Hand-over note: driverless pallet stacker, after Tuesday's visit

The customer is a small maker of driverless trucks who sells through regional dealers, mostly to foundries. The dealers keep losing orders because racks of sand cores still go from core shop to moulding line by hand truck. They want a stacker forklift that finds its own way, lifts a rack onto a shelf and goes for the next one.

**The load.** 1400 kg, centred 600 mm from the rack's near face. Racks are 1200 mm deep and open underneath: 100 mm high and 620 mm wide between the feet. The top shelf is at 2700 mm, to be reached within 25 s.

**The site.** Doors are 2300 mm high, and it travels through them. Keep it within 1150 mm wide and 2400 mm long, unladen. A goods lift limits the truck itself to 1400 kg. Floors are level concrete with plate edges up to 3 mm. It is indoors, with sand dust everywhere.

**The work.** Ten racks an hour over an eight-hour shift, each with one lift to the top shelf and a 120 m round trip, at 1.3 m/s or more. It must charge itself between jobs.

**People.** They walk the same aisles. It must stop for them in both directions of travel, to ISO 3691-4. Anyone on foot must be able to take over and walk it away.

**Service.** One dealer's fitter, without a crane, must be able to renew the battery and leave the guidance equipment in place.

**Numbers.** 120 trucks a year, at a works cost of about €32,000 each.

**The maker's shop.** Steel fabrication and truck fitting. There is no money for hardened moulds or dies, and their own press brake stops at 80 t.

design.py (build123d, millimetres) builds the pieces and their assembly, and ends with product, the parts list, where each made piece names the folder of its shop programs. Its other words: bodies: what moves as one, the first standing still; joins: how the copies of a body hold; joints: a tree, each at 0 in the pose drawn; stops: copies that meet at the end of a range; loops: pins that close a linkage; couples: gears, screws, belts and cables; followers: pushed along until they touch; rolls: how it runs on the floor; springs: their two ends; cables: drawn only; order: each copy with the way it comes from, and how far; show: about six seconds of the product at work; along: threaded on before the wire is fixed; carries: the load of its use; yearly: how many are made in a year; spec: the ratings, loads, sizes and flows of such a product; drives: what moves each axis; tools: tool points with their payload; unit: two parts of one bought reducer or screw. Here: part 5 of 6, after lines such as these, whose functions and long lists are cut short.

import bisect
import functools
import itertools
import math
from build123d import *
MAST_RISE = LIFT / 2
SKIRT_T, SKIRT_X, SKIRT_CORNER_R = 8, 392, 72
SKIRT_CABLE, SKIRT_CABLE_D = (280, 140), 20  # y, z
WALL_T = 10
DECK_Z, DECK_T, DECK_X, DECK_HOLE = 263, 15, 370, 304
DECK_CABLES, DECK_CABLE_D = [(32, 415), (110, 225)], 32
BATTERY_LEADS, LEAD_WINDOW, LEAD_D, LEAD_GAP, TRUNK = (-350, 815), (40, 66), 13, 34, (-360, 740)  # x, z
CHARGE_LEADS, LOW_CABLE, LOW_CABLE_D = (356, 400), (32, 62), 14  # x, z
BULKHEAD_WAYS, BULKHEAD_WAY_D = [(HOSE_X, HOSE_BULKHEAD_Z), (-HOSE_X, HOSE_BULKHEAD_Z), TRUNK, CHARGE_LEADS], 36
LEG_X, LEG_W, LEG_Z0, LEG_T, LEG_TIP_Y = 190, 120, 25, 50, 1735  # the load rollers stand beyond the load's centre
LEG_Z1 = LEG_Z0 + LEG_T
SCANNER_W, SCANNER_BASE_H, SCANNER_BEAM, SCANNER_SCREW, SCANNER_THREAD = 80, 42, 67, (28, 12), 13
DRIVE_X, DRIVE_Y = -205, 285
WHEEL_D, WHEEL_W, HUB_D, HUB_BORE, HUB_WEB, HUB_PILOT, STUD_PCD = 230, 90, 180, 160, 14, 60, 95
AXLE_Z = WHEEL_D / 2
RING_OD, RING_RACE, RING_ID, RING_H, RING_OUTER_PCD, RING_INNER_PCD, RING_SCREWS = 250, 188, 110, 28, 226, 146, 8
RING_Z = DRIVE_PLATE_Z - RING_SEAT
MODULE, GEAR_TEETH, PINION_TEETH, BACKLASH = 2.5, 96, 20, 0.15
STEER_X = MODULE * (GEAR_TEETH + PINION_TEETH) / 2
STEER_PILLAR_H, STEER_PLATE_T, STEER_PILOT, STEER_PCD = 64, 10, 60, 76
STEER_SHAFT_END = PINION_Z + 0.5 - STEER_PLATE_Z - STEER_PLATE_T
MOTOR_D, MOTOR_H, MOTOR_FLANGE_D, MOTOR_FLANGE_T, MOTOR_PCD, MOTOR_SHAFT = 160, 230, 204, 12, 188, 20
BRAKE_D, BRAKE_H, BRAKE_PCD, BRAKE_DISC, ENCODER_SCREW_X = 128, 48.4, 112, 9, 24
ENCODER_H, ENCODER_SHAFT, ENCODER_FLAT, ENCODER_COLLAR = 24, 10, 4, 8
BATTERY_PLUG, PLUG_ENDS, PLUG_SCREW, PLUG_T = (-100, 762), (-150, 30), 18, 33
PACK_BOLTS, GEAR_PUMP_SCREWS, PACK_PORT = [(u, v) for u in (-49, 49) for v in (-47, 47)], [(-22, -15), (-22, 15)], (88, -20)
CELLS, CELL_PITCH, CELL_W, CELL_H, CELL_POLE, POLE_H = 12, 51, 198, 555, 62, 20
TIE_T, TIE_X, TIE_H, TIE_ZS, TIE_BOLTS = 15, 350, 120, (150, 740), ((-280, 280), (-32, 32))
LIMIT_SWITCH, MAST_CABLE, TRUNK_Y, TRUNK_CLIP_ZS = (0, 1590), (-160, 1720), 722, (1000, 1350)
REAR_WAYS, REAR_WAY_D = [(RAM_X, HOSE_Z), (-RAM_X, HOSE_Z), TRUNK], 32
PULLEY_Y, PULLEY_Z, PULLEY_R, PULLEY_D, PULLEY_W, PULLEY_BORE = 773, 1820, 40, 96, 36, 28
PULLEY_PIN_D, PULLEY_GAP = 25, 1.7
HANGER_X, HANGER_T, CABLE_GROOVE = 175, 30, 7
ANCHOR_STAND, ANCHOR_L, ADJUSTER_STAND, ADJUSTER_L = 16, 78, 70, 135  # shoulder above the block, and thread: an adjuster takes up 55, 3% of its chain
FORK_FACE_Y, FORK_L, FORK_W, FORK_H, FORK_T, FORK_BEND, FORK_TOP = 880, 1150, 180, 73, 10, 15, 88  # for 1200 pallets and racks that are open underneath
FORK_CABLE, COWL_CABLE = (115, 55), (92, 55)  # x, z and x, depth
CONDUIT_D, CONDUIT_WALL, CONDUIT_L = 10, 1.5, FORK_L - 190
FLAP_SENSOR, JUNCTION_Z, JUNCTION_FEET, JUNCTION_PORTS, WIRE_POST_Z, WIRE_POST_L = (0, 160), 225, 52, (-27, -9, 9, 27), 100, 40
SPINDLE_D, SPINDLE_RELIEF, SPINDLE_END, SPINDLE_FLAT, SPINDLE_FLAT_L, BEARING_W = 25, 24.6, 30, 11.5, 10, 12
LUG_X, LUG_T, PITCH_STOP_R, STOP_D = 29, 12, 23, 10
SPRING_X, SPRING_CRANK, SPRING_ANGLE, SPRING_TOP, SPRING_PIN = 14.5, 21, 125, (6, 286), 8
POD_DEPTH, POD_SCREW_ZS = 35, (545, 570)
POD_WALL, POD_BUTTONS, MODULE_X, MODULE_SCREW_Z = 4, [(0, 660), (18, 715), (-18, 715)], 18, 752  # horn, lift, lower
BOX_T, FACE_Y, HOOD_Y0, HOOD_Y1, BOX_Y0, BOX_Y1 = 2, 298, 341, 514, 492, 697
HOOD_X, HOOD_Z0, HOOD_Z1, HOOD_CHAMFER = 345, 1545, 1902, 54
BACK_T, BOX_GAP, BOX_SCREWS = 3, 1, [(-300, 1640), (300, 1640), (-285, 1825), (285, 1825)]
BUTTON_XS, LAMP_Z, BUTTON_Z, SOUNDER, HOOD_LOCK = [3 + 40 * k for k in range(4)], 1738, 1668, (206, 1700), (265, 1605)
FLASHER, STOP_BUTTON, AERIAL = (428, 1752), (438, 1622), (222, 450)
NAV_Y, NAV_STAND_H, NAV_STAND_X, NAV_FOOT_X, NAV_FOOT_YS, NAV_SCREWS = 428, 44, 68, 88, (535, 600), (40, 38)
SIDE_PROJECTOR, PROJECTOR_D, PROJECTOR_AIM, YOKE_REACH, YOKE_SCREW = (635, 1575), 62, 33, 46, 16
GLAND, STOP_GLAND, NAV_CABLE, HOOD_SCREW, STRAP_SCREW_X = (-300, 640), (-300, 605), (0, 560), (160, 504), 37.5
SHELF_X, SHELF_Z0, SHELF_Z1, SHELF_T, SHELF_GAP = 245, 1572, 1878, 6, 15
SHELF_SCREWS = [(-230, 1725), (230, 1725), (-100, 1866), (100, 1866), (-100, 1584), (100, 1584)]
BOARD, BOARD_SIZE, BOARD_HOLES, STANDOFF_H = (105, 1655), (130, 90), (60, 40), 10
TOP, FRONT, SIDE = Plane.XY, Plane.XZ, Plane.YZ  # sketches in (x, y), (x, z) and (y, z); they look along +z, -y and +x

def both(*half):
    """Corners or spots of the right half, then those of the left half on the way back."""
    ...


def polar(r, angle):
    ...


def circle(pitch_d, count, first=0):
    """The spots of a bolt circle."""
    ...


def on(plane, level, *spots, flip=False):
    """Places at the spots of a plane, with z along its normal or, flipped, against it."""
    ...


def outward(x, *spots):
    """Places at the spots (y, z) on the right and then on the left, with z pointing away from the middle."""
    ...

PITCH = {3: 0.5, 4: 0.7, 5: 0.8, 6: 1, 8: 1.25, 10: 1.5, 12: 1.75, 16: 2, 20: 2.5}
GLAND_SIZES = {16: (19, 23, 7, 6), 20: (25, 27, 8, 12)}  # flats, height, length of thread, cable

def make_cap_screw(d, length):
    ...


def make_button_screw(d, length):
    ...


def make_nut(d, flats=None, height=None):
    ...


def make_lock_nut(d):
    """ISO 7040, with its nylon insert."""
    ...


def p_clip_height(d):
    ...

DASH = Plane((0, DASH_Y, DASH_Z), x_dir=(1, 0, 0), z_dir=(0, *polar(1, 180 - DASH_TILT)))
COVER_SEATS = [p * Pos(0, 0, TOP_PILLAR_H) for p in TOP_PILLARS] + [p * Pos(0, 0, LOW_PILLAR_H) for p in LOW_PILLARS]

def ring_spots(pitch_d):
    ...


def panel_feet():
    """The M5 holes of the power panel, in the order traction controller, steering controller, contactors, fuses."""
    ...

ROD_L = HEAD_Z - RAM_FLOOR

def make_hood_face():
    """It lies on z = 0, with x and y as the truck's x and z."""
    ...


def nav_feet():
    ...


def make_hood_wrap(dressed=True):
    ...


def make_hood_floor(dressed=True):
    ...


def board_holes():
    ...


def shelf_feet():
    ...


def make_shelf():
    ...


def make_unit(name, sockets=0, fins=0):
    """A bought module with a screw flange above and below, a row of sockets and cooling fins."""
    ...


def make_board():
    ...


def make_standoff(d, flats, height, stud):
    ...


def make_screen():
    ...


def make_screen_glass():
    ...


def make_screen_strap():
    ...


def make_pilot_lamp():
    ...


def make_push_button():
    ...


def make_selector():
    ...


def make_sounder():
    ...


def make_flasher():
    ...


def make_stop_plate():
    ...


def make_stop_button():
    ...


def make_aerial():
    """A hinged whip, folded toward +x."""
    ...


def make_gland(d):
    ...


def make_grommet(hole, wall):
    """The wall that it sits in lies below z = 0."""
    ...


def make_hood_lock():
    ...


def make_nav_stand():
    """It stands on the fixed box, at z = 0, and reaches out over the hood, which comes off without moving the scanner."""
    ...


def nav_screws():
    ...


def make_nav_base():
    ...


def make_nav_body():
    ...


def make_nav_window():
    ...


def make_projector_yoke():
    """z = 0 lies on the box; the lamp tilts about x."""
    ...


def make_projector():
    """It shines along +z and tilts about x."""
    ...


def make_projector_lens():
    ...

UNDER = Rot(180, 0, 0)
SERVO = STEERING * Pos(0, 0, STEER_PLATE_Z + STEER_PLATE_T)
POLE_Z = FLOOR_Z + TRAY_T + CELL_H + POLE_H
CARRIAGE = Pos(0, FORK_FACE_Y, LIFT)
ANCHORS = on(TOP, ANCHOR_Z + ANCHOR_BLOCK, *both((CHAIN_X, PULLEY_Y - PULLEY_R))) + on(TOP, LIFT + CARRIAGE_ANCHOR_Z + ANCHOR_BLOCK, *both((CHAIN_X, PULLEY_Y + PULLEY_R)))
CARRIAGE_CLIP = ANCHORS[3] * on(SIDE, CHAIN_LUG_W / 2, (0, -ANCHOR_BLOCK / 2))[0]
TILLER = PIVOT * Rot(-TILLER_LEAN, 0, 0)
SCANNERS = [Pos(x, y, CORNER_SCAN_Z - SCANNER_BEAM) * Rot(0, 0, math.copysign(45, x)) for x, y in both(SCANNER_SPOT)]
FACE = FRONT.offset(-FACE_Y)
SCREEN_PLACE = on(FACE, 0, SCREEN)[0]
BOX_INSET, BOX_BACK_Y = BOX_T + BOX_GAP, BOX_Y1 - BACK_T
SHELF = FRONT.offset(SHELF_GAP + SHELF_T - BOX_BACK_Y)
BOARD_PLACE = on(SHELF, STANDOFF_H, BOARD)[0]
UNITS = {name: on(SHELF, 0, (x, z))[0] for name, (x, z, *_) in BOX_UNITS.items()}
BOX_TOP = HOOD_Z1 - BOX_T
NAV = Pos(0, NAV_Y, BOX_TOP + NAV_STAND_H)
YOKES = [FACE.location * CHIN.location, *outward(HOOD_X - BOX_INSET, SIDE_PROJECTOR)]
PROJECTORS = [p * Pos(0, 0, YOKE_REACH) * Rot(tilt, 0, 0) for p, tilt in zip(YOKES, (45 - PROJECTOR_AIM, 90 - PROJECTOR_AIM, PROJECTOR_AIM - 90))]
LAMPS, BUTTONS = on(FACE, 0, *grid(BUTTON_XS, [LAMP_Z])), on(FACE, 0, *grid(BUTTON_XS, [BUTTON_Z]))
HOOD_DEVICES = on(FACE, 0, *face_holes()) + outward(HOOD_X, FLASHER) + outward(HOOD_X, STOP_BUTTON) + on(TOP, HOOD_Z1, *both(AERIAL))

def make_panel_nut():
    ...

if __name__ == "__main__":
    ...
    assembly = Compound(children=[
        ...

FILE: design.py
        Pos(*STOP_GLAND, HOOD_Z0 + BOX_INSET + BOX_T) * make_nut(16, 22, 5),  # Stop gland nut-1
        Pos(0, BOX_BACK_Y - SHELF_GAP, 0) * make_shelf(),  # Shelf-1
        *[p * make_cap_screw(6, 16) for p in on(SHELF, 0, *SHELF_SCREWS)],  # Shelf screw
        on(SHELF, 0, MAST_CABLE)[0] * make_gland(16),  # Shelf gland-1
        UNITS["computer"] * make_unit("computer", 6, 14),  # Navigation computer-1
        UNITS["switch"] * make_unit("switch", 2),  # Ethernet switch-1
        UNITS["wireless"] * make_unit("wireless", 3),  # Wireless client-1
        UNITS["safety"] * make_unit("safety", 4),  # Safety controller-1
        UNITS["converter"] * make_unit("converter", 2, 8),  # Logic converter-1
        UNITS["terminals"] * make_unit("terminals", 12),  # Fused terminals-1
        *[p * make_cap_screw(4, 10) for p in on(SHELF, 4, *shelf_feet())],  # Unit screw
        *[BOARD_PLACE * p * make_standoff(3, 5.5, STANDOFF_H, 6) for p in on(TOP, -STANDOFF_H, *board_holes())],  # Board standoff
        BOARD_PLACE * make_board(),  # Interface board-1
        *[BOARD_PLACE * p * make_cap_screw(3, 6) for p in on(TOP, 1.6, *board_holes())],  # Board screw
        FACE.location * make_hood_face(),  # Hood face-1
        make_hood_wrap(),  # Hood wrap-1
        Pos(0, 0, HOOD_Z0) * make_hood_floor(),  # Hood floor-1
        *[p * make_hood_lock() for p in on(FACE, 0, *both(HOOD_LOCK))],  # Hood lock
        *[p * make_button_screw(5, 10) for p in on(TOP, HOOD_Z1, *both(HOOD_SCREW))],  # Hood screw
        SCREEN_PLACE * make_screen(),  # Screen-1
        SCREEN_PLACE * make_screen_glass(),  # Screen glass-1
        SCREEN_PLACE * make_screen_strap(),  # Screen strap-1
        *[SCREEN_PLACE * p * make_cap_screw(4, 10) for p in on(TOP, -28 - BOX_T, *both((STRAP_SCREW_X, 0)), flip=True)],  # Strap screw
        LAMPS[0] * make_pilot_lamp(),  # Blue lamp-1
        LAMPS[1] * make_pilot_lamp(),  # Amber lamp-1
        *[p * make_pilot_lamp() for p in LAMPS[2:]],  # Green lamp
        *[p * make_push_button() for p in BUTTONS[:2]],  # Push button
        *[p * make_selector() for p in BUTTONS[2:]],  # Selector switch
        on(FACE, 0, SOUNDER)[0] * make_sounder(),  # Sounder-1
        *[p * make_flasher() for p in outward(HOOD_X, FLASHER)],  # Flasher
        *[p * make_stop_plate() for p in outward(HOOD_X, STOP_BUTTON)],  # Stop plate
        *[p * make_stop_button() for p in outward(HOOD_X + 1.5, STOP_BUTTON)],  # Stop button
        *[p * Rot(0, 0, angle) * make_aerial() for p, angle in zip(HOOD_DEVICES[-2:], (0, 180))],  # Aerial
        *[p * Pos(0, 0, -BOX_T) * UNDER * make_panel_nut() for p in HOOD_DEVICES],  # Hood nut
        Pos(0, NAV_Y, BOX_TOP) * make_nav_stand(),  # Scanner stand-1
        *[p * make_button_screw(5, 10) for p in on(TOP, BOX_TOP + BACK_T, *nav_feet())],  # Stand screw
        NAV * make_nav_base(),  # Navigation scanner base-1
        NAV * make_nav_body(),  # Navigation scanner body-1
        NAV * make_nav_window(),  # Navigation scanner window-1
        *[NAV * p * make_cap_screw(5, 12) for p in on(TOP, -BACK_T, *nav_screws(), flip=True)],  # Navigation screw
        *[p * make_projector_yoke() for p in YOKES],  # Projector yoke
        *[p * q * make_button_screw(5, 12) for p in YOKES for q in on(TOP, BOX_T, *both((YOKE_SCREW, 0)))],  # Yoke screw
        *[p * q * make_lock_nut(5) for p in YOKES for q in on(TOP, -BOX_T, *both((YOKE_SCREW, 0)), flip=True)],  # Yoke nut
        *[p * Pos(0, 0, BOX_T) * make_grommet(10, 2 * BOX_T) for p in YOKES],  # Yoke grommet
        *[p * make_projector() for p in PROJECTORS],  # Projector
        *[p * make_projector_lens() for p in PROJECTORS],  # Projector lens
        *[p * q * make_button_screw(5, 10) for p in PROJECTORS for q in outward(PROJECTOR_D / 2 + 2 + BOX_T, (0, 0))],  # Projector screw
    ])


# ---------------------------------------------------------------- Bill of materials
S235, S355, DC01, C45, ALLOY = "mild steel S235", "structural steel S355", "steel DC01", "steel C45", "aluminium 6061-T6"
TEMPERED = "alloy steel 42CrMo4"  # sold quenched and tempered
RED, BLACK, GREY = "#d8402c paint", "#1b1c1e paint", "#34383c paint"
RED_PLASTIC, GREY_PLASTIC, BLACK_PLASTIC = "#d8402c plastic", "#34383c plastic", "black plastic"
ZINC, BRIGHT, OILED = "zinc steel", "bright steel", "blackened steel"


def made(count, material, finish, **more):
    return count, {"material": material, "finish": finish, **more}


def standard(count, name, finish=ZINC):
    return count, {"bought": name, "finish": finish}


def bought(count, name, material, finish, grams, *threads):
    listed = [thread for row in threads for thread in row]
    return count, {"bought": name, "material": material, "finish": finish, "grams": grams, **({"threads": listed} if listed else {})}


def threads(d, start, end, *spots, plane=TOP, male=False, pitch=None):
    """Threads of a bought part along the plane's normal."""
    return [{"male": male, "d": d, "pitch": pitch or PITCH[d], "from": list(plane.from_local_coords((u, v, start))), "to": list(plane.from_local_coords((u, v, end)))}
            for u, v in spots or [(0, 0)]]


def device(count, name, finish, grams, neck=20):
    return bought(count, name, "PC", finish, grams, threads(22, 0, -neck, male=True, pitch=1.5))


def thin_nuts(count, d, pitch, height, grams):
    return bought(count, f"panel nut M{d} x {pitch}", "brass", "nickel", grams, threads(d, 0, height, pitch=pitch))


def large_washers(count):
    return bought(count, "large or penny washer ISO7093 M6, 18 x 1.6, zinc steel", "mild steel", ZINC, 2.8)


def grommets(count, hole, wall, grams):
    return bought(count, f"cable grommet for a {hole} mm hole, {wall} mm panel", "rubber EPDM", "black rubber", grams)


def gland(d, grams):
    return bought(1, f"cable gland M{d} x 1.5, nylon, IP68", "PA6", BLACK_PLASTIC, grams, threads(d, 0, -GLAND_SIZES[d][2], male=True, pitch=1.5))


def hardened_pins(count, d, length):
    return bought(count, f"hardened dowel pin {d} m6 x {length}, steel, ISO 8734", "hardened steel, 60 HRC", BRIGHT, round(0.00617 * d * d * length))


def p_clips(count, d, grams):
    return bought(count, f"rubber-lined cable clamp DIN 3016, {d} x 12, M5", "zinc steel", ZINC, grams)


def proximity_switches(count, name, d, length, grams):
    return bought(count, name, "brass", "nickel", grams, threads(d, 0, -length, male=True, pitch=1))


GEARBOX = "helical and bevel wheel gearbox 24:1, 420 N m"
TRACTION = "three-phase traction motor 24 V 2.3 kW, 3000 rpm"
SPRING_BRAKE = "spring-applied brake 16 N m, 24 V, bore 20, 128 x 48.4"
SERVO_UNIT = "servo motor 24 V 400 W with multi-turn absolute encoder and planetary reducer 40:1"
SLEWING_RING = "sealed four-point slewing ring 110 x 250 x 28"
RAM = "single-acting hydraulic cylinder, rod 35, stroke 1462, 210 bar, with hose-burst valve"
SWIVEL_CASTOR = "spring-loaded swivel castor 140 x 50, polyurethane, 600 kg, travel 7, with two springs 58 N/mm, 79 mm free"
PALLET_ROLLER = "load roller 85 x 70, polyurethane, 740 kg, with two sealed 6204 bearings"
MAST_BEARING = "mast roller bearing 35 x 79.6 x 27"
GAS_STRUT = "gas spring with eyes 10/22, stroke 40, length 302, 900 N"
MOTOR_ENCODER = "hollow-shaft incremental encoder 1024 lines, two independent read heads, bore 10, 5 V"
TURRET_SENSOR, PITCH_READER = "hollow-shaft angle sensor, bore 25, two channels, 5 V", "hollow-shaft angle sensor, D-bore 16, two channels, 5 V"
TILLER_MODULE = "tiller head module 24 V, CAN: travel switch with preloaded centring spring, two Hall channels and neutral contact; sprung belly switch"
PUMP_MOTOR, GEAR_PUMP = "pump motor 24 V 3 kW, 15% duty, with tang shaft", "gear pump 3 cm3, 250 bar, with tang shaft and strainer"
TOUCH_SCREEN = "touch screen 7 inch, 24 V 8 W"
NAV_SCANNER = "navigation laser scanner 360 degrees, 24 V 10 W"
SAFETY_SCANNER = "safety laser scanner 270 degrees, IEC 61496 type 3, PL d, two OSSD outputs, protective field 4 m, 80 x 80 x 95, 24 V 6 W"
SCANNER_THREADS = threads(5, -SCANNER_W / 2, SCANNER_THREAD - SCANNER_W / 2, *both(SCANNER_SCREW), plane=FRONT)
LINE_LAMP = "blue line projector 24 V 18 W"
CIRCLIP, KEY = "shaft circlip DIN 471 25 x 1.2, groove 23.9 x 1.3", "parallel key 6 x 6 x 20, round ends"
BUSH_STRIP = "mild steel strip with sintered bronze and PTFE lining"

BILL = {
    "Bulkhead": made(1, S235, RED), "Leg": made(2, S355, RED), "Bay floor": made(1, S235, RED), "Rear wall": made(1, S235, RED),
    "Sill": made(2, S355, RED), "Cross tie": made(1, S235, RED), "Right side plate": made(1, S235, RED), "Left side plate": made(1, S235, RED),
    "Deck": made(1, S235, RED), "Web": made(1, S235, RED), "Castor seat": made(1, S355, RED), "Skirt": made(1, S235, RED),
    "Hump deck": made(1, S235, RED), "Cheek post": made(2, S235, RED), "Cheek tab": made(2, S235, RED), "Low pillar": made(2, S235, RED), "Notch guard": made(1, S235, RED),
    "Deck grommet": grommets(2, DECK_CABLE_D, DECK_T, 6), "Bulkhead grommet": grommets(4, BULKHEAD_WAY_D, WALL_T, 5), "Low grommet": grommets(2, LOW_CABLE_D, WALL_T, 2),
    "Rear grommet": grommets(3, REAR_WAY_D, WALL_T, 3), "Skirt grommet": grommets(2, SKIRT_CABLE_D, SKIRT_T, 2),
    "Slot edging": bought(1, "split grommet 40 x 66 for two 13 mm leads, 10 mm panel", "rubber EPDM", "black rubber", 32),
    "Load roller": bought(4, PALLET_ROLLER, "TPU", "#8a5a2b plastic", 900), "Load roller bearing": bought(4, PALLET_ROLLER, "steel", BRIGHT, 330),
    "Roller axle": made(4, C45, OILED), "Bogie plate": made(4, S355, OILED), "Bogie bush": bought(4, "composite bush 20 x 23 x 10", BUSH_STRIP, "tin-plated steel", 7.9),
    "Bogie pin": made(2, C45, OILED), "Axle pin": standard(2, "ISO2338 5x45"),
    "Castor plate": bought(1, SWIVEL_CASTOR, "steel", ZINC, 1600), "Castor fork": bought(1, SWIVEL_CASTOR, "steel", ZINC, 2500),
    "Castor arm": bought(1, SWIVEL_CASTOR, "steel", ZINC, 1250), "Castor spring": bought(2, SWIVEL_CASTOR, "spring steel", OILED, 105),
    "Castor wheel": bought(1, SWIVEL_CASTOR, "TPU", "#8a5a2b plastic", 2200), "Castor bolt": standard(4, "ISO4017 M10x25"),

    "Bumper plate": made(1, S235, GREY), "Bumper rim": made(1, S235, GREY), "Bumper lug": made(2, S235, GREY), "Scanner seat": made(2, S235, GREY),
    "Contact edge": bought(1, "safety contact edge 48 x 28, 8k2 terminated", "rubber EPDM", "black rubber", 1500),
    "Obstacle scanner": bought(2, SAFETY_SCANNER, "aluminium", BLACK, 600, SCANNER_THREADS),
    "Fork safety scanner": bought(1, SAFETY_SCANNER, "aluminium", BLACK, 600, SCANNER_THREADS), "Fork scanner seat": made(1, S235, RED, folder="scanner_seat"),
    "Scanner screw": standard(6, "ISO4017 M5x16"), "Bumper bolt": standard(4, "ISO4017 M10x20"),
    "Bumper shim": standard(4, "ISO7089 M10"),  # picked to suit the rolled skirt
    "Charger base": made(1, DC01, RED), "Charger insulator": made(1, "acetal (POM)", "#2f9e5b plastic"), "Contact plate": made(2, "copper", "tin"),
    "Contact sleeve": made(4, "brass C360", "brass"), "Contact washer": bought(4, "large washer ISO7093 M6, 18 x 1.6, brass", "brass", "brass", 3),
    "Contact screw": standard(4, "ISO10642 M6x35", "brass"), "Contact nut": standard(4, "ISO4032 M6", "brass"), "Terminal nut": standard(2, "ISO4032 M6", "brass"),  # all of brass: they carry 60 A
    "Ring terminal": bought(2, "bare ring terminal 16 mm2, M6", "copper, tinned", "tin", 4.9),
    "Charger spacer": made(4, S235, ZINC), "Charger washer": large_washers(4), "Charger screw": standard(4, "ISO4762 M6x60"),

    "Drive plate": made(1, S355, BLACK), "Slewing ring outer": bought(1, SLEWING_RING, "steel", OILED, 4100), "Slewing ring inner": bought(1, SLEWING_RING, "steel", OILED, 4000),
    "Ring screw": standard(RING_SCREWS, "ISO4762 M8x35"), "Steering gear": made(1, TEMPERED, OILED), "Gear screw": standard(RING_SCREWS, "ISO4762 M10x60"),
    "Gearbox case": bought(1, GEARBOX, "cast iron", GREY, 15500, threads(10, RING_Z, RING_Z - 18, *ring_spots(RING_INNER_PCD))),
    "Gearbox input": bought(1, GEARBOX, "steel", BRIGHT, 330), "Gearbox layshaft": bought(1, GEARBOX, "steel", BRIGHT, 1560),
    "Gearbox output": bought(1, GEARBOX, "steel", BRIGHT, 4300, threads(12, 0, -15, *[(y, AXLE_Z + z) for y, z in circle(STUD_PCD, 5)], plane=SIDE, male=True)),
    "Layshaft bearing": bought(2, GEARBOX, "steel", BRIGHT, 100), "Output bearing": bought(2, GEARBOX, "steel", BRIGHT, 225),
    "Output seal": bought(1, GEARBOX, "rubber NBR", "black rubber", 15),
    "Wheel hub": made(1, S355, BLACK), "Tyre": bought(1, "cast polyurethane tread 230 x 90, 92 Shore A, 1300 kg", "polyurethane", "#8a5a2b plastic", 1810),
    "Wheel nut": standard(5, "ISO4032 M12"),
    "Motor housing": bought(1, TRACTION, "aluminium", "aluminium", 4300, threads(6, MOTOR_H, MOTOR_H - 15, *circle(BRAKE_PCD, 3, 60))),
    "Motor stator": bought(1, TRACTION, "steel", "copper", 11500), "Motor rotor": bought(1, TRACTION, "steel", BRIGHT, 6500),
    "Motor bearing": bought(2, TRACTION, "steel", BRIGHT, 130), "Motor key": bought(2, KEY, C45, BRIGHT, 5.29), "Motor screw": standard(4, "ISO4762 M8x25"),
    "Brake body": bought(1, SPRING_BRAKE, S235, ZINC, 2344, threads(4, BRAKE_H, BRAKE_H - 10, *both((ENCODER_SCREW_X, 0)))),
    "Brake rotor": bought(1, SPRING_BRAKE, "steel hub, aluminium disc with linings", "black linings", 255), "Brake screw": standard(3, "ISO4762 M6x60"),
    "Motor encoder": bought(1, MOTOR_ENCODER, "aluminium", BLACK_PLASTIC, 55), "Encoder screw": standard(2, "ISO4762 M4x10"), "Encoder set screw": standard(1, "ISO4026 M3x6", OILED),
    "Encoder hub": bought(1, MOTOR_ENCODER, "steel", BRIGHT, 35, threads(3, -ENCODER_SHAFT / 2, -10, (0, ENCODER_H + ENCODER_COLLAR / 2), plane=FRONT)),
    "Home pin": standard(1, "ISO2338 6x14"), "Home switch": proximity_switches(1, "inductive proximity switch M8, 2 mm, 24 V", 8, 30, 12), "Home switch nut": thin_nuts(1, 8, 1, 4, 3),
    "Steering pillar": made(4, S235, ZINC), "Steering plate": made(1, S235, ZINC), "Pillar screw": standard(4, "ISO4762 M8x90"),
    "Steering motor": bought(1, SERVO_UNIT, "aluminium", BLACK, 4200, threads(6, 0, 13, *circle(STEER_PCD, 4, 45))),
    "Steering output": bought(1, SERVO_UNIT, "steel", BRIGHT, 340, threads(6, STEER_SHAFT_END, STEER_SHAFT_END + 18)),
    "Servo screw": standard(4, "ISO4762 M6x20"), "Pinion": made(1, TEMPERED, OILED), "Pinion key": bought(1, KEY, C45, BRIGHT, 5.29),
    "Pinion washer": bought(1, "large or penny washer M6, 25 x 1.5, zinc steel", "mild steel", ZINC, 5.4), "Pinion screw": standard(1, "ISO4762 M6x16"),
    "Drive bolt": standard(4, "ISO4017 M12x35"),

    "Power panel": made(1, ALLOY, "aluminium"), "Panel washer": standard(4, "ISO7089 M6"), "Panel screw": standard(4, "ISO4762 M6x20"),
    "Traction controller": bought(1, "three-phase traction controller 24 V 250 A, CAN", "aluminium", BLACK_PLASTIC, 1700),
    "Steering controller": bought(1, "servo controller 24 V 40 A, CAN, safe torque off", "aluminium", BLACK_PLASTIC, 550),
    "Contactor": bought(2, "contactor 24 V 200 A", "PBT-GF30", BLACK_PLASTIC, 480),
    "Main contactor": bought(1, "contactor 24 V 400 A, 600 A for a minute, with mirror contact", "PBT-GF30", BLACK_PLASTIC, 850),
    "Main fuse": bought(1, "strip fuse 48 V 400 A in its holder", "PBT-GF30", BLACK_PLASTIC, 160), "Pump fuse": bought(1, "strip fuse 48 V 200 A in its holder", "PBT-GF30", BLACK_PLASTIC, 160),

    "Stop module": bought(1, "safety relay module 24 V 5 W, two channels, safety bus, speed and direction monitor, ten inputs, six force-guided outputs 6 A", "PC", "#e8c21a plastic", 340),
    "Stop module screw": standard(2, "ISO4762 M5x12"), "Pump dowel": standard(2, "ISO2338 8x24"),
    "Branch fuses": bought(1, "fuse block 32 V with bolt-down fuses 80 A, 15 A and 40 A", "PBT-GF30", BLACK_PLASTIC, 140),
    "Controller washer": standard(len(panel_feet()), "ISO7089 M5"), "Controller screw": standard(len(panel_feet()), "ISO4762 M5x16"),
    "Battery plug": bought(1, "battery connector pair 350 A, 500 A for a minute, for 50 mm2", "PC", "grey plastic", 620), "Plug screw": standard(2, "ISO4762 M5x40"),
    "Valve block": bought(1, "hydraulic manifold with check valve, relief valve at 210 bar, and lowering valve and blocking valve 24 V 30 W, both shut without power", "aluminium", "aluminium", 3200,
                          threads(8, -26, -6, *GEAR_PUMP_SCREWS)),
    "Pump motor": bought(1, PUMP_MOTOR, "steel", BLACK, 6800), "Pump armature": bought(1, PUMP_MOTOR, "steel", BRIGHT, 3700),
    "Gear pump": bought(1, GEAR_PUMP, "aluminium", "aluminium", 1150), "Pump shaft": bought(1, GEAR_PUMP, "steel", BRIGHT, 150),
    "Pump coupling": bought(1, "cross-slot tang coupling 26 x 24, hardened, 20 N m", "steel", OILED, 90),
    "Gear pump screw": standard(2, "ISO4762 M8x85"), "Power pack screw": standard(4, "ISO4762 M6x70"),
    "Oil tank": bought(1, "oil tank 5 L with threaded inserts, breather cap and drain plug, filled", "HDPE", "white plastic", 4900, threads(6, -26, -36, *PACK_BOLTS)), "Pump screw": standard(2, "ISO4762 M10x20"),
    "Tray front": made(1, S235, GREY), "Tray back": made(1, S235, GREY), "Tray end": made(2, S235, GREY), "Tray bottom": made(1, S235, GREY),
    "Cell": bought(CELLS, "valve-regulated gel traction cell 2 PzV 200, 2 V 200 Ah", "PP", "#c9cbc6 plastic", 14500, threads(10, CELL_H + POLE_H, CELL_H, (0, -CELL_POLE), (0, CELL_POLE))),
    "Cell link": bought(CELLS - 1, "insulated cell link 50 mm2", "copper", BLACK_PLASTIC, 70), "Battery lug": bought(2, "insulated end lug 50 mm2", "copper", BLACK_PLASTIC, 40),
    "Pole bolt": bought(2 * CELLS, "pole bolt M10 x 25 with insulated head", "steel", BLACK_PLASTIC, 25, threads(10, 0, -25, male=True)),
    "Tray washer": standard(2, "ISO7089 M10"), "Tray bolt": standard(2, "ISO4017 M10x16"),

    "Right outer channel": made(1, S355, BLACK), "Left outer channel": made(1, S355, BLACK), "Mast tie": made(2, S355, BLACK), "Top tie": made(1, S355, BLACK),
    "Mast bolt": standard(8, "ISO4017 M12x25"),
    "Ram barrel": bought(2, RAM, "steel", BLACK, 8300, threads(10, LEG_Z1 - 20, LEG_Z1)), "Ram rod": bought(2, RAM, "steel", "chrome", 13500, threads(12, ROD_L, ROD_L - 30)),
    "Ram bolt": standard(2, "ISO4017 M10x45"), "Ram saddle": made(2, S235, BLACK), "Saddle screw": standard(4, "ISO4762 M6x25"),
    "Trunk clip": p_clips(2, 12, 7.2), "Trunk clip screw": standard(2, "ISO4762 M5x10"), "Tie grommet": grommets(1, 20, TIE_T, 3),
    "Mast guard": made(1, "PC", "clear"), "Guard washer": large_washers(8),
    "Guard screw": standard(8, "ISO7380 M6x16"),
    "Height encoder": bought(1, "draw-wire encoder 3 m, 24 V, CAN", "aluminium", "aluminium", 450), "Height encoder screw": standard(2, "ISO4762 M5x12"),
    "Lift limit switch": proximity_switches(1, "inductive proximity switch M12, 4 mm, 24 V", 12, 60, 30), "Limit switch nut": thin_nuts(2, 12, 1, 4, 4),
    "Right inner channel": made(1, S355, BLACK), "Left inner channel": made(1, S355, BLACK), "Head plate": made(1, S355, BLACK), "Inner tie": made(1, S355, BLACK),
    "Pulley hanger": made(2, S355, BLACK), "Rod screw": standard(2, "ISO4762 M12x40", OILED), "Roller stub": made(8, S355, BLACK),
    "Mast roller inner": bought(8, MAST_BEARING, "steel", BRIGHT, 270), "Mast roller": bought(8, MAST_BEARING, "steel", BRIGHT, 550),
    "Pad shim": made(8, "stainless steel 304", "stainless steel"), "Side pad": made(8, "acetal (POM)", "white plastic"), "Pulley pin": made(2, TEMPERED, OILED), "Chain pulley": made(2, C45, OILED),
    "Pulley washer": bought(2, "large washer ISO 7093-2 M24, 26 x 72 x 5, zinc steel", "mild steel", ZINC, 139),
    "Pulley bush": bought(4, "flanged composite bush 25 x 28 x 16.5, flange 35", BUSH_STRIP, "tin-plated steel", 19), "Pulley circlip": bought(2, CIRCLIP, "spring steel", OILED, 1.84),
    "Anchor beam": made(1, S355, BLACK), "Anchor beam bolt": standard(4, "ISO4017 M12x35"),  # class 10.9, on bare faces
    "Chain anchor": bought(2, "leaf chain anchor bolt M16 x 78 with pin", "steel", OILED, 210, threads(16, 0, -ANCHOR_L, male=True)),
    "Chain adjuster": bought(2, "leaf chain anchor bolt M16 x 135 with pin", "steel", OILED, 290, threads(16, 0, -ADJUSTER_L, male=True)),
    "Anchor lock nut": standard(4, "ISO4032 M16"), "Anchor nut": standard(4, "ISO4032 M16"),

    "Carriage plate": made(1, S355, BLACK), "Carriage cheek": made(2, S355, BLACK), "Chain lug": made(2, S355, BLACK), "Fork": made(2, S355, BLACK),
    "Heel rib": made(2, S355, BLACK), "Fork conduit": made(2, S235, BLACK), "Flap stop": made(2, S235, BLACK),
    "Fork nose": made(2, S235, BLACK), "Flap lug": made(2, S235, BLACK), "Cowl post": made(2, S235, BLACK), "Load flap": made(1, S235, BLACK),
    "Flap screw": bought(2, "shoulder screw 8 x 10, M6, ISO 7379, 12.9", "steel", OILED, 11.1, threads(6, 0, -11, male=True)), "Flap spring": made(2, "spring steel", BRIGHT),
    "Flap switch": proximity_switches(1, "inductive proximity switch M12, long, 4 mm, 24 V", 12, 70, 35), "Flap switch nut": thin_nuts(2, 12, 1, 4, 4),
    "Fork tip sensor": proximity_switches(2, "photoelectric sensor M18, 24 V", 18, 50, 45), "Tip front nut": thin_nuts(2, 18, 1, 4, 8), "Tip rear nut": thin_nuts(2, 18, 1, 4, 8),
    "Sensor junction": bought(1, "sensor junction box, four M12 ports", "PBT-GF30", BLACK_PLASTIC, 110), "Junction screw": standard(2, "ISO4762 M5x16"),
    "Wire post": bought(1, "brass standoff M4 x 40 with stud", "brass", "brass", 14.4, threads(4, 0, -8, male=True), threads(4, WIRE_POST_L, WIRE_POST_L - 10)),
    "Wire washer": bought(1, "large or penny washer ISO7093 M4, 12 x 1, zinc steel", "mild steel", ZINC, 0.8), "Wire screw": standard(1, "ISO4762 M4x8"),
    "Carriage clip": p_clips(1, 6, 5.1), "Carriage clip screw": standard(1, "ISO4762 M5x10"),
    "Sensor cowl": made(1, DC01, RED), "Cowl grommet": grommets(2, 18, BOX_T, 1), "Cowl screw": standard(2, "ISO7380 M6x16"),

    "Turret housing": made(1, S355, OILED), "Housing screw": standard(4, "ISO4762 M8x50"), "Turret spacer": made(1, S355, OILED),
    "Turret bearing outer": standard(2, "BEARING 6005", BRIGHT), "Turret bearing inner": standard(2, "BEARING 6005", BRIGHT),
    "Turret spindle": made(1, TEMPERED, OILED), "Turret circlip": bought(1, CIRCLIP, "spring steel", OILED, 1.84),
    "Turret sensor": bought(1, TURRET_SENSOR, "PBT-GF30", BLACK_PLASTIC, 40), "Turret sensor screw": standard(2, "ISO4762 M3x10"), "Turret set screw": standard(1, "ISO4026 M4x8", OILED),
    "Turret sensor hub": bought(1, TURRET_SENSOR, "aluminium", "aluminium", 42, threads(4, SPINDLE_D / 2, 20, (0, 5 - SPINDLE_END), plane=SIDE)),
    "Swing stop pin": standard(1, "ISO2338 12x26"), "Tiller lug": made(2, S355, OILED), "Lug screw": standard(4, "ISO10642 M6x25"),  # class 10.9
    "Pivot bush": bought(2, "flanged composite bush 16 x 18 x 12, flange 24", BUSH_STRIP, "tin-plated steel", 6.29),
    "Pitch sensor": bought(1, PITCH_READER, "PBT-GF30", BLACK_PLASTIC, 4), "Pitch sensor hub": bought(1, PITCH_READER, "PBT-GF30", BLACK_PLASTIC, 2), "Pitch sensor screw": standard(1, "ISO4762 M4x12"),
    "Spring pin": hardened_pins(2, SPRING_PIN, 80), **{f"{name} spacer": made(2, "acetal (POM)", BLACK_PLASTIC) for name in ("Foot", "Top", "Middle")},
    "Gas spring rod": bought(2, GAS_STRUT, "steel", "chrome", 160), "Gas spring tube": bought(2, GAS_STRUT, "steel", BLACK, 120),
    "Dome": made(1, "ASA", GREY_PLASTIC), "Dome screw": standard(2, "ISO4762 M4x16"), "Tiller arm": made(1, "aluminium A356", RED),
    "Pivot pin": made(1, TEMPERED, OILED), "Pivot set screw": standard(1, "ISO4026 M6x20", OILED), "Pitch stop pin": hardened_pins(1, STOP_D, 110),
    "Window plug": bought(1, "blanking grommet for a 25 mm hole, 6 mm panel", "rubber EPDM", "black rubber", 3),
    "Pod": made(1, "ASA", GREY_PLASTIC), "Pod screw": standard(2, "TAPPING 4.2x19"), "Right grip": made(1, "ASA", GREY_PLASTIC), "Left grip": made(1, "ASA", GREY_PLASTIC),
    "Butterfly": made(2, "ASA", RED_PLASTIC), "Tie rod": standard(1, "ISO2338 5x100"), "Belly pin": standard(1, "ISO2338 4x80"), "Belly spring": made(2, "spring steel", BRIGHT),
    "Grip insert": standard(2, "INSERT M5x10", "brass"), "Grip screw": standard(2, "ISO10642 M5x30", OILED), "Module screw": standard(1, "ISO10642 M4x12", OILED),
    "Pod button": bought(3, "panel push button 12 mm, momentary, flush, 2 A", "stainless steel 304", "stainless steel", 5.8, threads(12, 0, -12, male=True, pitch=0.75)),
    "Pod button nut": thin_nuts(3, 12, 0.75, 3, 1.1), "Belly pad": made(1, "ASA", RED_PLASTIC),
    "Handle module": bought(1, TILLER_MODULE, "PC", BLACK_PLASTIC, 55, threads(4, POD_DEPTH - POD_WALL, POD_DEPTH - POD_WALL - 10, (0, MODULE_SCREW_Z), plane=FRONT)),
    "Travel lever": bought(1, TILLER_MODULE, "PA6-GF30", BLACK_PLASTIC, 7), "Belly plunger": bought(1, TILLER_MODULE, "acetal (POM)", "white plastic", 0.8),

    "Top bar": made(1, S235, BLACK), "Top pillar": made(2, S235, BLACK), "Top bar screw": standard(4, "ISO4762 M5x16"),
    "Disconnect switch": bought(1, "battery disconnect switch 48 V 400 A", "PBT-GF30", BLACK_PLASTIC, 420, threads(22, 0, 20, male=True, pitch=1.5), threads(10, 54, 78, male=True)),
    "Disconnect nut": thin_nuts(1, 22, 1.5, 5, 10), "Disconnect knob": bought(1, "mushroom knob 54, M10", "PA6", RED_PLASTIC, 35, threads(10, 0, 24)),
    "Front cover": made(1, "ABS", GREY_PLASTIC), "Cover cushion": bought(4, "rubber washer M6, 14 x 3.5", "rubber EPDM", "black rubber", 0.5),
    "Cover washer": bought(4, "rubber washer M6, 14 x 3.5", "rubber EPDM", "black rubber", 0.5),
    "Cover screw": bought(4, "shoulder screw 6 x 10, M5, ISO 7379, 12.9", "steel", OILED, 6, threads(5, 0, -9.5, male=True)),  # the shoulder squeezes both washers by a seventh
    "Dash": made(1, "ABS", "#26292c plastic"), "Battery indicator": device(1, "battery indicator and hour meter 24 V", "#1f8f6a plastic", 90, 30),
    "Key switch": device(1, "key switch 24 V 20 A", BLACK_PLASTIC, 60), "Service socket": device(1, "service socket with cap, CAN", BLACK_PLASTIC, 30), "Dash nut": thin_nuts(3, 22, 1.5, 5, 10),
    "Right cheek": made(1, "ABS", RED_PLASTIC), "Left cheek": made(1, "ABS", RED_PLASTIC), "Cheek washer": standard(4, "ISO7089 M6", OILED), "Cheek screw": standard(4, "ISO7380 M6x16", OILED),
    "Side cap": made(2, "ABS", RED_PLASTIC), "Battery lid": made(1, DC01, GREY), "Lid end": made(1, DC01, GREY), "Lid screw": standard(4, "ISO7380 M5x12", OILED),
    "Lid seal": bought(2, "self-adhesive closed-cell foam strip 10 x 3", "foam", "black rubber", 1),

    "Box back": made(1, DC01, BLACK), "Box wrap": made(1, DC01, BLACK), "Box floor": made(1, DC01, BLACK), "Shelf boss": made(6, S235, BLACK), "Hood post": made(2, S235, BLACK),
    "Box clinch nut": standard(6, "CLINCH M5"), "Box screw": standard(4, "ISO4762 M8x16"),
    "Trunk gland": gland(20, 13), "Gland nut": thin_nuts(1, 20, 1.5, 6, 13), "Stop gland": gland(16, 6), "Stop gland nut": thin_nuts(1, 16, 1.5, 5, 9),
    "Shelf": made(1, ALLOY, "aluminium"), "Shelf screw": standard(6, "ISO4762 M6x16"), "Shelf gland": gland(16, 6),
    "Box grommet": grommets(1, 22, BOX_T, 2), "Yoke grommet": grommets(3, 10, 2 * BOX_T, 0.6),
    "Navigation computer": bought(1, "fanless industrial computer 24 V 25 W", "aluminium", "aluminium", 1100),
    "Ethernet switch": bought(1, "Ethernet switch, 8 ports, 24 V 4 W", "aluminium", "grey plastic", 300),
    "Wireless client": bought(1, "wireless client 24 V 6 W", "aluminium", "grey plastic", 280),
    "Safety controller": bought(1, "safety controller 24 V 8 W, two channels, safety bus", "PC", "#e8c21a plastic", 520),
    "Logic converter": bought(1, "isolated converter 24 V to 24 V 240 W", "aluminium", "aluminium", 480),
    "Fused terminals": bought(1, "fused terminal block, 12 ways, 24 V 10 A", "PA6", "grey plastic", 260), "Unit screw": standard(len(shelf_feet()), "ISO4762 M4x10"),
    "Board standoff": bought(4, "brass standoff M3 x 10 with stud", "brass", "brass", 2.23, threads(3, 0, -6, male=True), threads(3, STANDOFF_H, 4)),
    "Interface board": made(1, "FR4", "green plastic"), "Board screw": standard(4, "ISO4762 M3x6"),
    "Hood face": made(1, DC01, RED), "Hood wrap": made(1, DC01, RED), "Hood floor": made(1, DC01, RED),
    "Hood lock": bought(2, "screw lock M8 with triangular drive", "zinc", OILED, 25, threads(8, 0, -16, male=True)), "Hood screw": standard(2, "ISO7380 M5x10"),
    "Screen": bought(1, TOUCH_SCREEN, "ABS", BLACK_PLASTIC, 480, threads(4, -28, -18, *both((STRAP_SCREW_X, 0)))), "Screen glass": bought(1, TOUCH_SCREEN, "glass", "#dfeaf2 plastic", 40),
    "Screen strap": made(1, DC01, ZINC), "Strap screw": standard(2, "ISO4762 M4x10"),
    "Blue lamp": device(1, "pilot lamp 22 mm, blue, 24 V 0.5 W", "#2a5cff plastic", 20), "Amber lamp": device(1, "pilot lamp 22 mm, amber, 24 V 0.5 W", "#ffa51e plastic", 20),
    "Green lamp": device(2, "pilot lamp 22 mm, green, 24 V 0.5 W", "#27b862 plastic", 20), "Push button": device(2, "push button 22 mm, 24 V 3 A", "#a3231c plastic", 30),
    "Selector switch": device(2, "selector switch 22 mm, 24 V 3 A", BLACK_PLASTIC, 35), "Sounder": device(1, "voice sounder 24 V 3 W", "#55595e plastic", 110),
    "Flasher": device(2, "amber flasher 24 V 2 W", "#f29a12 plastic", 70), "Stop plate": bought(2, "emergency stop plate 60 mm", "ABS", "#e8c21a plastic", 4),
    "Stop button": device(2, "emergency stop button 22 mm, two break contacts, 24 V 3 A", "#c4211a plastic", 55),
    "Aerial": device(2, "hinged wireless aerial on a 22 mm bulkhead", BLACK_PLASTIC, 35), "Hood nut": thin_nuts(len(HOOD_DEVICES), 22, 1.5, 5, 10),
    "Scanner stand": made(1, DC01, RED), "Stand screw": standard(4, "ISO7380 M5x10"),
    "Navigation scanner base": bought(1, NAV_SCANNER, "aluminium", "#1f6f5c paint", 350, threads(5, 0, 12, *nav_screws())),
    "Navigation scanner body": bought(1, NAV_SCANNER, "ABS", BLACK_PLASTIC, 280), "Navigation scanner window": bought(1, NAV_SCANNER, "acrylic", "#a8141c plastic", 170),
    "Navigation screw": standard(3, "ISO4762 M5x12"), "Projector yoke": made(3, DC01, BLACK), "Yoke screw": standard(6, "ISO7380 M5x12"), "Yoke nut": standard(6, "ISO7040 M5"),
    "Projector": bought(3, LINE_LAMP, "aluminium", BLACK, 260, *[threads(5, side * (PROJECTOR_D / 2 + 2), side * (PROJECTOR_D / 2 - 10), plane=SIDE) for side in (1, -1)]),
    "Projector lens": bought(3, LINE_LAMP, "PC", "#2a5cff plastic", 15), "Projector screw": standard(6, "ISO7380 M5x10", OILED),
}


def copies(*names):
    """All copies of the pieces named; "Leg-2" stays as it is, and "Leg-1..2" gives a run."""
    out = []
    for name in names:
        piece, _, run = name.rpartition("-") if name not in BILL else (name, "", f"1..{BILL[name][0]}")
        first, _, last = run.partition("..")
        out += [f"{piece}-{k}" for k in range(int(first), int(last or first) + 1)]
    return out


def join(kind, name, *others):
    """Joins a piece to others: copy by copy, or all copies of one to the single copy of the other."""
    these = copies(name)
    return [[these[k * len(these) // count], those[k * len(those) // count], kind] for those in map(copies, others) for count in [max(len(these), len(those))] for k in range(count)]


# ---------------------------------------------------------------- Order of assembly
# Screws in the drive unit, mast, carriage, turret and bumper go in with medium threadlocker; the steering gear's teeth are greased.
UP, DOWN, AHEAD, BEHIND, RIGHT, LEFT = [0, 0, 1], [0, 0, -1], [0, -1, 0], [0, 1, 0], [1, 0, 0], [-1, 0, 0]
ARM_UP, ARM_BACK, DASH_OUT, CHIN_OUT = list(Plane(TILLER).z_dir), list(Plane(TILLER).y_dir), list(DASH.z_dir), list(Plane(YOKES[0]).z_dir)


def against(way):
    return [-v for v in way]


def put(way, travel, *names):
    """A step for each name; a tuple of names goes in as one."""
    return [{"put": [name] if name[0] == "@" else copies(*name) if isinstance(name, tuple) else copies(name), "from": way, "travel": travel} for name in names]


def sides(travel, *names, way=RIGHT):
    """The first half of the copies from the right, the second from the left."""
    steps = []
    for name in names:
        lists = [copies(one) for one in (name if isinstance(name, tuple) else [name])]
        steps += [{"put": [c for row in lists for c in row[:len(row) // 2]], "from": way, "travel": travel},
                  {"put": [c for row in lists for c in row[len(row) // 2:]], "from": against(way), "travel": travel}]
    return steps


def group(name, first, *steps):
    return [{"group": name, "steps": [{"put": [first] if first[0] == "@" else copies(*first) if isinstance(first, tuple) else copies(first)}, *[step for row in steps for step in row]]}]


def path(name, *moves):
    return [{"put": [name] if name[0] == "@" else copies(name), "path": [list(move) for move in moves]}]


def projector_steps(k, out):
    """The yoke goes on first, then the lamp between its ears."""
    pair, across = f"{2 * k - 1}..{2 * k}", list(Plane(YOKES[k - 1]).x_dir)
    return [*put(out, 30, f"Projector yoke-{k}", f"Yoke screw-{pair}"), *put(against(out), 15, f"Yoke nut-{pair}", f"Yoke grommet-{k}"),
            *put(out, 80, (f"Projector-{k}", f"Projector lens-{k}")), *sides(15, f"Projector screw-{pair}", way=across)]


def roller_steps(run):
    return sides(35, (f"Mast roller inner-{run}", f"Mast roller-{run}"), f"Pad shim-{run}", f"Side pad-{run}")


def bogie_steps(k):
    """It is pressed together on the bench, and dropped into the leg's window."""
    first, pair = 2 * k - 1, f"{2 * k - 1}..{2 * k}"
    return [*group(f"bogie {k}", f"Bogie plate-{first}", put(LEFT, 15, f"Bogie bush-{first}", f"Roller axle-{pair}"), put(LEFT, 90, (f"Load roller-{pair}", f"Load roller bearing-{pair}")),
                   put(LEFT, 15, f"Bogie plate-{2 * k}", f"Bogie bush-{2 * k}")), *put(UP, 90, f"@bogie {k}")]


def pulley_steps(k, out):
    return [*group(f"pulley {k}", f"Chain pulley-{k}", put(out, 20, f"Pulley bush-{2 * k - 1}"), put(against(out), 20, f"Pulley bush-{2 * k}")), *put(DOWN, 120, f"@pulley {k}"),
            *put(against(out), 90, f"Pulley washer-{k}", f"Pulley pin-{k}"), *put(out, 6, f"Pulley circlip-{k}")]


CHASSIS_STEPS = [
    {"put": copies("Bulkhead")}, *put(BEHIND, 40, "Leg"), *put(UP, 860, "Bay floor"), *put(UP, 40, "Rear wall"), *put(DOWN, 60, "Sill", "Cross tie"), *put(UP, 50, "Fork scanner seat"),
    *put(RIGHT, 40, "Right side plate"), *put(LEFT, 40, "Left side plate"), *put(AHEAD, 160, "Deck"), *put(DOWN, 230, "Web", "Castor seat"), *put(AHEAD, 320, "Skirt"),
    *put(UP, 30, "Hump deck", "Low pillar", "Notch guard"), *put(AHEAD, 40, "Cheek post"), *path("Cheek tab-1", (0, -90, 0), (40, 0, 0)), *path("Cheek tab-2", (0, -90, 0), (-40, 0, 0)),
    *put(UP, 20, "Deck grommet"), *put(AHEAD, 15, "Bulkhead grommet", "Low grommet", "Slot edging", "Rear grommet"), *sides(15, "Skirt grommet"),
    *bogie_steps(1), *bogie_steps(2), *sides(130, "Bogie pin"), *put(UP, 50, "Axle pin"),
    *group("bumper", "Bumper plate", put(DOWN, 30, "Scanner seat"), put(DOWN, 60, "Bumper rim", "Bumper lug"), put(UP, 60, "Contact edge"), put(DOWN, 115, "Obstacle scanner"),
           *[put(list(Plane(place).y_dir), 20, f"Scanner screw-{run}") for place, run in zip(SCANNERS, ("1..2", "3..4"))]),
    *put(AHEAD, 260, "@bumper"), *put(DOWN, 40, "Bumper shim"), *sides(25, "Bumper bolt", way=LEFT),
    *put(DOWN, 200, ("Castor plate", "Castor fork", "Castor arm", "Castor spring", "Castor wheel")),  # the castor is swung aside for each bolt
    *path("Castor bolt-1..2", (0, 0, -30), (-45, 0, 0), (0, 0, -170)), *path("Castor bolt-3..4", (0, 0, -30), (45, 0, 0), (0, 0, -170)),
    *group("charging block", "Charger insulator", put(RIGHT, 15, "Contact plate"), put(RIGHT, 35, "Contact screw"), put(LEFT, 35, "Contact sleeve", "Contact washer", "Contact nut", "Ring terminal", "Terminal nut")),
    *put(RIGHT, 45, "Charger spacer", "Charger base", "@charging block"), *put(RIGHT, 65, "Charger washer", "Charger screw")]
DRIVE_STEPS = [
    *group("steering servo", "Steering plate", put(UP, 60, ("Steering motor", "Steering output")), put(DOWN, 25, "Servo screw"), put([*polar(1, 180 / PINION_TEETH), 0], 8, "Pinion key"),
           put(DOWN, 35, "Pinion"), put(DOWN, 20, "Pinion washer", "Pinion screw"), put(UP, 25, "Home switch"), put(UP, 35, "Home switch nut")),
    *group("drive wheel", "Wheel hub", put(LEFT, 100, "Tyre")),  # the tread is poured round the hub
    *group("traction motor", ("Motor housing", "Motor stator", "Motor rotor", "Motor bearing"), put(RIGHT, 8, "Motor key"), put(UP, 70, ("Brake body", "Brake rotor"), "Brake screw"),
           put(UP, 40, ("Motor encoder", "Encoder hub"), "Encoder screw"), put(BEHIND, 10, "Encoder set screw")),
    *group("drive unit", "Drive plate", put(UP, 30, ("Slewing ring outer", "Slewing ring inner")), put(UP, 40, "Ring screw"),
           put(DOWN, 40, ("Gearbox case", "Gearbox input", "Gearbox layshaft", "Gearbox output", "Layshaft bearing", "Output bearing", "Output seal")),
           put(UP, 20, "Steering gear", "Home pin"), put(UP, 65, "Gear screw"), put(LEFT, 70, "@drive wheel"), put(LEFT, 20, "Wheel nut"), put(UP, 80, "@traction motor"), put(UP, 30, "Motor screw"),
           put(UP, 20, "Steering pillar"), put(UP, 60, "@steering servo"), put(UP, 95, "Pillar screw")),
    *put(UP, 930, "@drive unit"), *put(UP, 40, "Drive bolt"),
    *group("power panel", "Power panel", put(AHEAD, 20, "Traction controller", "Steering controller", "Contactor", "Main contactor", "Main fuse", "Pump fuse", "Branch fuses",
                                             "Controller washer", "Controller screw")),
    *put(UP, 600, "@power panel"), *path("Panel washer", (0, -95, 0), (0, 0, 600)), *path("Panel screw", (0, -95, 0), (0, 0, 600)),
    *put(AHEAD, 45, "Battery plug", "Plug screw", "Stop module", "Pump dowel"), *path("Stop module screw", (0, -60, 0), (0, 0, 350)),
    *group("power pack", "Valve block", put(DOWN, 90, ("Gear pump", "Pump shaft"), "Gear pump screw"), put(DOWN, 190, "Oil tank"), put(UP, 45, "Pump coupling", ("Pump motor", "Pump armature")),
           put(UP, 75, "Power pack screw")),
    *path("@power pack", (0, -16, 0), (0, 0, 650)), *put(AHEAD, 25, "Pump screw")]
MAST_STEPS = [
    *put(UP, 50, "Height encoder"), *put(UP, 15, "Height encoder screw"), *put(BEHIND, 90, "Fork safety scanner"), *put(AHEAD, 20, "Scanner screw-5..6"),
    *group("outer mast", "Top tie", put(BEHIND, 20, "Right outer channel", "Left outer channel"), put(AHEAD, 20, "Mast tie")),
    *put(UP, 820, "@outer mast"), *put(AHEAD, 30, "Mast bolt"), *put(UP, 1830, ("Ram barrel", "Ram rod")), *put(DOWN, 55, "Ram bolt"), *sides(70, "Ram saddle"), *sides(30, "Saddle screw"),
    *put(LEFT, 60, "Trunk clip", "Trunk clip screw"),
    *group("carriage", "Carriage plate", put(AHEAD, 20, "Heel rib", "Carriage cheek"), put(AHEAD, 130, "Chain lug"), put(AHEAD, 20, "Cowl post"), put(BEHIND, 20, "Fork", "Flap lug", "Flap stop"),
           put(DOWN, 45, "Fork nose"), put(AHEAD, CONDUIT_L + 10, "Fork conduit"), put(RIGHT, 20, "Carriage clip", "Carriage clip screw"),
           sides(15, "Roller stub-5..8"), roller_steps("5..8"), put(AHEAD, 20, "Sensor junction", "Junction screw", "Wire post", "Wire washer", "Wire screw"), put(BEHIND, 55, "Flap switch"),
           sides(35, "Flap switch nut", way=AHEAD), put(BEHIND, 50, "Flap spring", "Load flap"), sides(20, "Flap screw"), put(BEHIND, 65, "Fork tip sensor"), put(BEHIND, 10, "Tip front nut"), put(AHEAD, 50, "Tip rear nut"),
           put(UP, 350, "Anchor lock nut-3..4", "Chain adjuster"), put(DOWN, 155, "Anchor nut-3..4"), put(AHEAD, 105, "Sensor cowl"), put(AHEAD, 20, "Cowl screw"),
           put(DOWN, 8, "Cowl grommet")),
    *group("inner mast", "Head plate", put(DOWN, 20, "Right inner channel", "Left inner channel", "Pulley hanger"), put(AHEAD, 20, "Inner tie"), sides(15, "Roller stub-1..4"),
           roller_steps("1..4"), pulley_steps(1, RIGHT), pulley_steps(2, LEFT), put(DOWN, 620, "@carriage")),
    *put(UP, 1750, "@inner mast"), *put(UP, 45, "Rod screw"), *put(BEHIND, 120, "Anchor beam"), *put(AHEAD, 40, "Anchor beam bolt"), *put(AHEAD, 20, "Tie grommet"),
    *put(BEHIND, 120, "Anchor lock nut-1..2"), *path("Chain anchor", (0, 0, 85), (0, 120, 0)), *path("Anchor nut-1..2", (0, 0, -25), (0, 120, 0)),
    *put(AHEAD, 25, "Lift limit switch"), *sides(125, "Limit switch nut", way=AHEAD),
    *path("Mast guard", (0, -100, 0), (0, 0, 1300)), *put(AHEAD, 30, "Guard washer", "Guard screw")]
BODY_STEPS = [  # for service the lid comes off by itself, and the front cover lifts straight up while the tiller is pulled down
    *group("battery", "Tray bottom", put(AHEAD, 20, "Tray front"), put(BEHIND, 20, "Tray back"), sides(20, "Tray end"), put(UP, 630, "Cell"), put(UP, 55, "Cell link", "Battery lug", "Pole bolt")),
    *put(UP, 850, "@battery"), *put(BEHIND, 20, "Tray washer", "Tray bolt"),
    *group("top bar", "Top bar", put(UP, 20, "Top pillar"), put(DOWN, 85, "Disconnect switch"), put(UP, 75, "Disconnect nut")), *put(UP, 90, "@top bar"), *put(UP, 20, "Top bar screw"),
    *put(UP, 40, "Lid seal"), *group("lid", "Battery lid", put(AHEAD, 20, "Lid end")), *put(UP, 120, "@lid"), *put(UP, 130, "Lid screw"), *put(UP, 20, "Cover cushion"),
    *group("dash", "Dash", put(DASH_OUT, 60, "Battery indicator", "Key switch", "Service socket"), put(against(DASH_OUT), 35, "Dash nut")),
    *group("cover", "Front cover", put(DASH_OUT, 80, "@dash")), *path("@cover", (0, 0, 100), (0, -400, 0)), *put(UP, 30, "Cover washer", "Disconnect knob"),
    *[step for screw, seat in zip(copies("Cover screw"), COVER_SEATS) for step in put(list(Plane(seat).z_dir), 30, screw)],
    *put(RIGHT, 40, "Right cheek"), *put(LEFT, 40, "Left cheek"), *sides(20, "Cheek washer", "Cheek screw"), *put(UP, 45, "Side cap")]
TILLER_STEPS = [
    *group("right grip", "Right grip", put(RIGHT, 15, "Grip insert-1")), *group("left grip", "Left grip", put(LEFT, 15, "Grip insert-2")),
    *group("tiller head", "Pod", put(ARM_BACK, 25, "Pod button"), *[path(nut, -32 * Vector(ARM_BACK), 130 * Vector(ARM_UP)) for nut in copies("Pod button nut")],
           put(RIGHT, 100, "Tie rod"), sides(15, "Butterfly"), put(ARM_UP, 50, ("Handle module", "Travel lever", "Belly plunger"), "Belly spring"), put(against(ARM_BACK), 15, "Module screw"),
           put(ARM_UP, 60, "Belly pad"), put(RIGHT, 90, "Belly pin"), put(RIGHT, 55, "@right grip"), put(LEFT, 55, "@left grip")),
    *group("turret housing", "Turret housing", put(UP, 20, ("Turret bearing outer-1", "Turret bearing inner-1")), put(UP, 80, "Housing screw")),
    # The turret is pressed together on the bench, with its disc on parallels: the upper bearing by a sleeve on its inner ring, the lower one by a dolly on both rings.
    # The arm leans back 8 degrees past upright to meet the free gas springs; it is then pulled forward, which loads them, and the stop pin goes in last.
    *group("tiller", "Turret spindle", put(UP, 25, "Swing stop pin", "Tiller lug"), put(DOWN, 30, "Lug screw"), put(DOWN, 125, "@turret housing", "Turret spacer"),
           put(DOWN, 45, ("Turret bearing outer-2", "Turret bearing inner-2"), "Turret circlip", ("Turret sensor", "Turret sensor hub"), "Turret sensor screw"), put(RIGHT, 12, "Turret set screw"),
           sides(15, "Pivot bush"), put(LEFT, 20, ("Pitch sensor", "Pitch sensor hub"), "Pitch sensor screw"),
           put(AHEAD, 40, ("Gas spring rod", "Gas spring tube"), "Foot spacer", "Top spacer", "Middle spacer"), put(RIGHT, 85, "Spring pin-1"),
           put(ARM_UP, 360, "Tiller arm"), put(LEFT, 125, "Pivot pin"), put(against(ARM_BACK), 30, "Pivot set screw"), put(RIGHT, 125, "Spring pin-2", "Pitch stop pin"),
           put(ARM_BACK, 12, "Window plug"), put(ARM_UP, 220, "@tiller head"), put(ARM_BACK, 25, "Pod screw"), sides(35, "Grip screw")),
    *put(UP, 130, "@tiller"), *path("Dome", (0, 0, 145), (0, 10, 0), (118, 0, 0), (0, -300, 0)), *path("Dome screw", (0, 0, 160), (0, -300, 0))]
BOX_STEPS = [
    *group("rear box", "Box back", put(AHEAD, 20, "Shelf boss", "Hood post"), put(AHEAD, 420, "Box floor"), put(UP, 360, "Box wrap"), put(DOWN, 10, "Box clinch nut", "Box grommet"),
           put(DOWN, 25, "Trunk gland", "Stop gland"), put(UP, 25, "Gland nut", "Stop gland nut"), projector_steps(2, RIGHT), projector_steps(3, LEFT)),
    *put(AHEAD, 80, "@rear box"), *put(AHEAD, 20, "Box screw"),
    *group("shelf", "Shelf", put(AHEAD, 20, "Shelf gland", "Navigation computer", "Ethernet switch", "Wireless client", "Safety controller", "Logic converter", "Fused terminals", "Unit screw",
                                 "Board standoff", "Interface board", "Board screw")),
    *put(AHEAD, 400, "@shelf"), *put(AHEAD, 20, "Shelf screw"),
    *group("scanner head", "Scanner stand", put(UP, 20, ("Navigation scanner base", "Navigation scanner body", "Navigation scanner window")), put(DOWN, 15, "Navigation screw")),
    *put(UP, 20, "@scanner head", "Stand screw"),
    *group("hood", "Hood wrap", put(DOWN, 20, "Hood floor"), put(AHEAD, 20, "Hood face"), put(AHEAD, 40, ("Screen", "Screen glass")),
           put(BEHIND, 30, "Screen strap", "Strap screw"), put(AHEAD, 40, "Blue lamp", "Amber lamp", "Green lamp", "Push button", "Selector switch", "Sounder"), put(BEHIND, 40, "Hood nut-1..9"),
           sides(40, "Flasher", "Stop plate", "Stop button"), sides(40, "Hood nut-10..11", "Hood nut-12..13", way=LEFT), put(UP, 30, "Aerial"), put(DOWN, 30, "Hood nut-14..15"),
           projector_steps(1, CHIN_OUT)),
    *put(AHEAD, 220, "@hood"), *put(AHEAD, 20, "Hood lock"), *put(UP, 15, "Hood screw")]


# ---------------------------------------------------------------- Cables, hoses and chains
def cable(d, finish, *way):
    """Straight runs between corners, each bent to 3.2 diameters; a body's name stands before the corners that it carries."""
    body, corners = "frame", []
    for item in way:
        if isinstance(item, str):
            body = item
        else:
            corners.append((body, Vector(item)))
    runs = [b - a for (_, a), (_, b) in zip(corners, corners[1:])]
    through = [(*corners[0], runs[0])]
    for (body, corner), before, after in zip(corners[1:], runs, runs[1:]):
        back = 3.2 * d * math.tan(math.radians(before.get_angle(after)) / 2)
        through += [(body, corner - before.normalized() * back, before), (body, corner + after.normalized() * back, after)] if back > 0.5 else [(body, corner, after)]
    through.append((*corners[-1], runs[-1]))
    return {"d": d, "finish": finish, "through": [[body, list(point), list(heading.normalized())] for body, point, heading in through]}


def at(place, *points):
    return [(place * Pos(*point)).position for point in points]


def over_pulley(x):
    """The points of a chain or cable that lies on top of a pulley."""
    return [["mast", [x, PULLEY_Y + y, MAST_RISE + PULLEY_Z + z], [0, z / PULLEY_R, -y / PULLEY_R]] for y, z in (polar(PULLEY_R, angle) for angle in (180, 135, 90, 45, 0))]


def chain_strand(x):
    """A third of a leaf chain, from the anchor beam over the pulley to the carriage."""
    top, low = (ANCHORS[k].position + Vector(0, 0, stand + 30) for k, stand in ((0, ANCHOR_STAND), (2, ADJUSTER_STAND)))
    return {"d": 6.6, "finish": OILED, "through": [["frame", [x, top.Y, top.Z], UP], *over_pulley(x), ["carriage", [x, low.Y, low.Z], DOWN]]}


def carriage_cable():
    """Its bow above the clip gives 8 mm, as the chains stretch under load."""
    x, y, port = -HANGER_X - PULLEY_GAP - 2 - CABLE_GROOVE / 2, PULLEY_Y + PULLEY_R - FORK_FACE_Y, socket("safety", 10)
    (hole_x, hole_z), clip_x = MAST_CABLE, CARRIAGE_CLIP.position.X + p_clip_height(6)
    fixed = cable(6, CORD, port, (port.X, 530, port.Z), (hole_x, 530, hole_z), (hole_x, PULLEY_Y - PULLEY_R, hole_z), (x, PULLEY_Y - PULLEY_R, 1765), (x, PULLEY_Y - PULLEY_R, 1785))
    moving = cable(6, CORD, "carriage", *at(CARRIAGE, (x, y, 350), (x, y, 335), (x + 28, y, 285), (clip_x, y, 235), (clip_x, y, 95), (-COWL_CABLE[0], y, 95), (-COWL_CABLE[0], y, 180),
                                                (JUNCTION_PORTS[0], JUNCTION_Y, 172), (JUNCTION_PORTS[0], JUNCTION_Y, 201)))
    return {**fixed, "through": fixed["through"] + over_pulley(x) + moving["through"]}


def fork_cable(side, port):
    x, z = FORK_CABLE
    way = [(LEG_X, FORK_L - 61, z + 3), (LEG_X, FORK_L - 150, z + 3), (x, FORK_L - 220, z), (x, -65, z), (COWL_CABLE[0], -61.5, 105), (COWL_CABLE[0], -61.5, 192), (port, JUNCTION_Y, 184), (port, JUNCTION_Y, 201)]
    return cable(4, CORD, "carriage", *at(CARRIAGE, *[(side * u, v, w) for u, v, w in way]))


def battery_lead(finish, pole, z, riser_x):
    """Up from its pole, across the cells and square through the bulkhead's window; it comes to the plug in a bow, which gives when the plug is pulled."""
    (x, y), end = pole, Vector(BATTERY_PLUG[0] + PLUG_ENDS[0], PLUG_Y, z)
    hole_x, hole_z = BATTERY_LEADS[0], BATTERY_LEADS[1] + z - BATTERY_PLUG[1]
    return cable(LEAD_D, finish, (x, y + 34, POLE_Z + 7), (x, 600, POLE_Z + 7), (riser_x, 600, z), (hole_x, 550, hole_z), (hole_x, 374, hole_z), end - (20, 0, 0), end)


def servo_lead(d, plug, height, sag):
    """From the servo controller, across the power panel, to a socket on the steering servo."""
    x, z = DRIVE_X + STEER_X, SERVO.position.Z + height
    return cable(d, CORD, plug, (plug.X, 345, plug.Z), (plug.X, 345, z - sag), (25, 345, z - sag), (x + 35, 361, z - sag), (x, 361, z), (x, DRIVE_Y + 44, z))
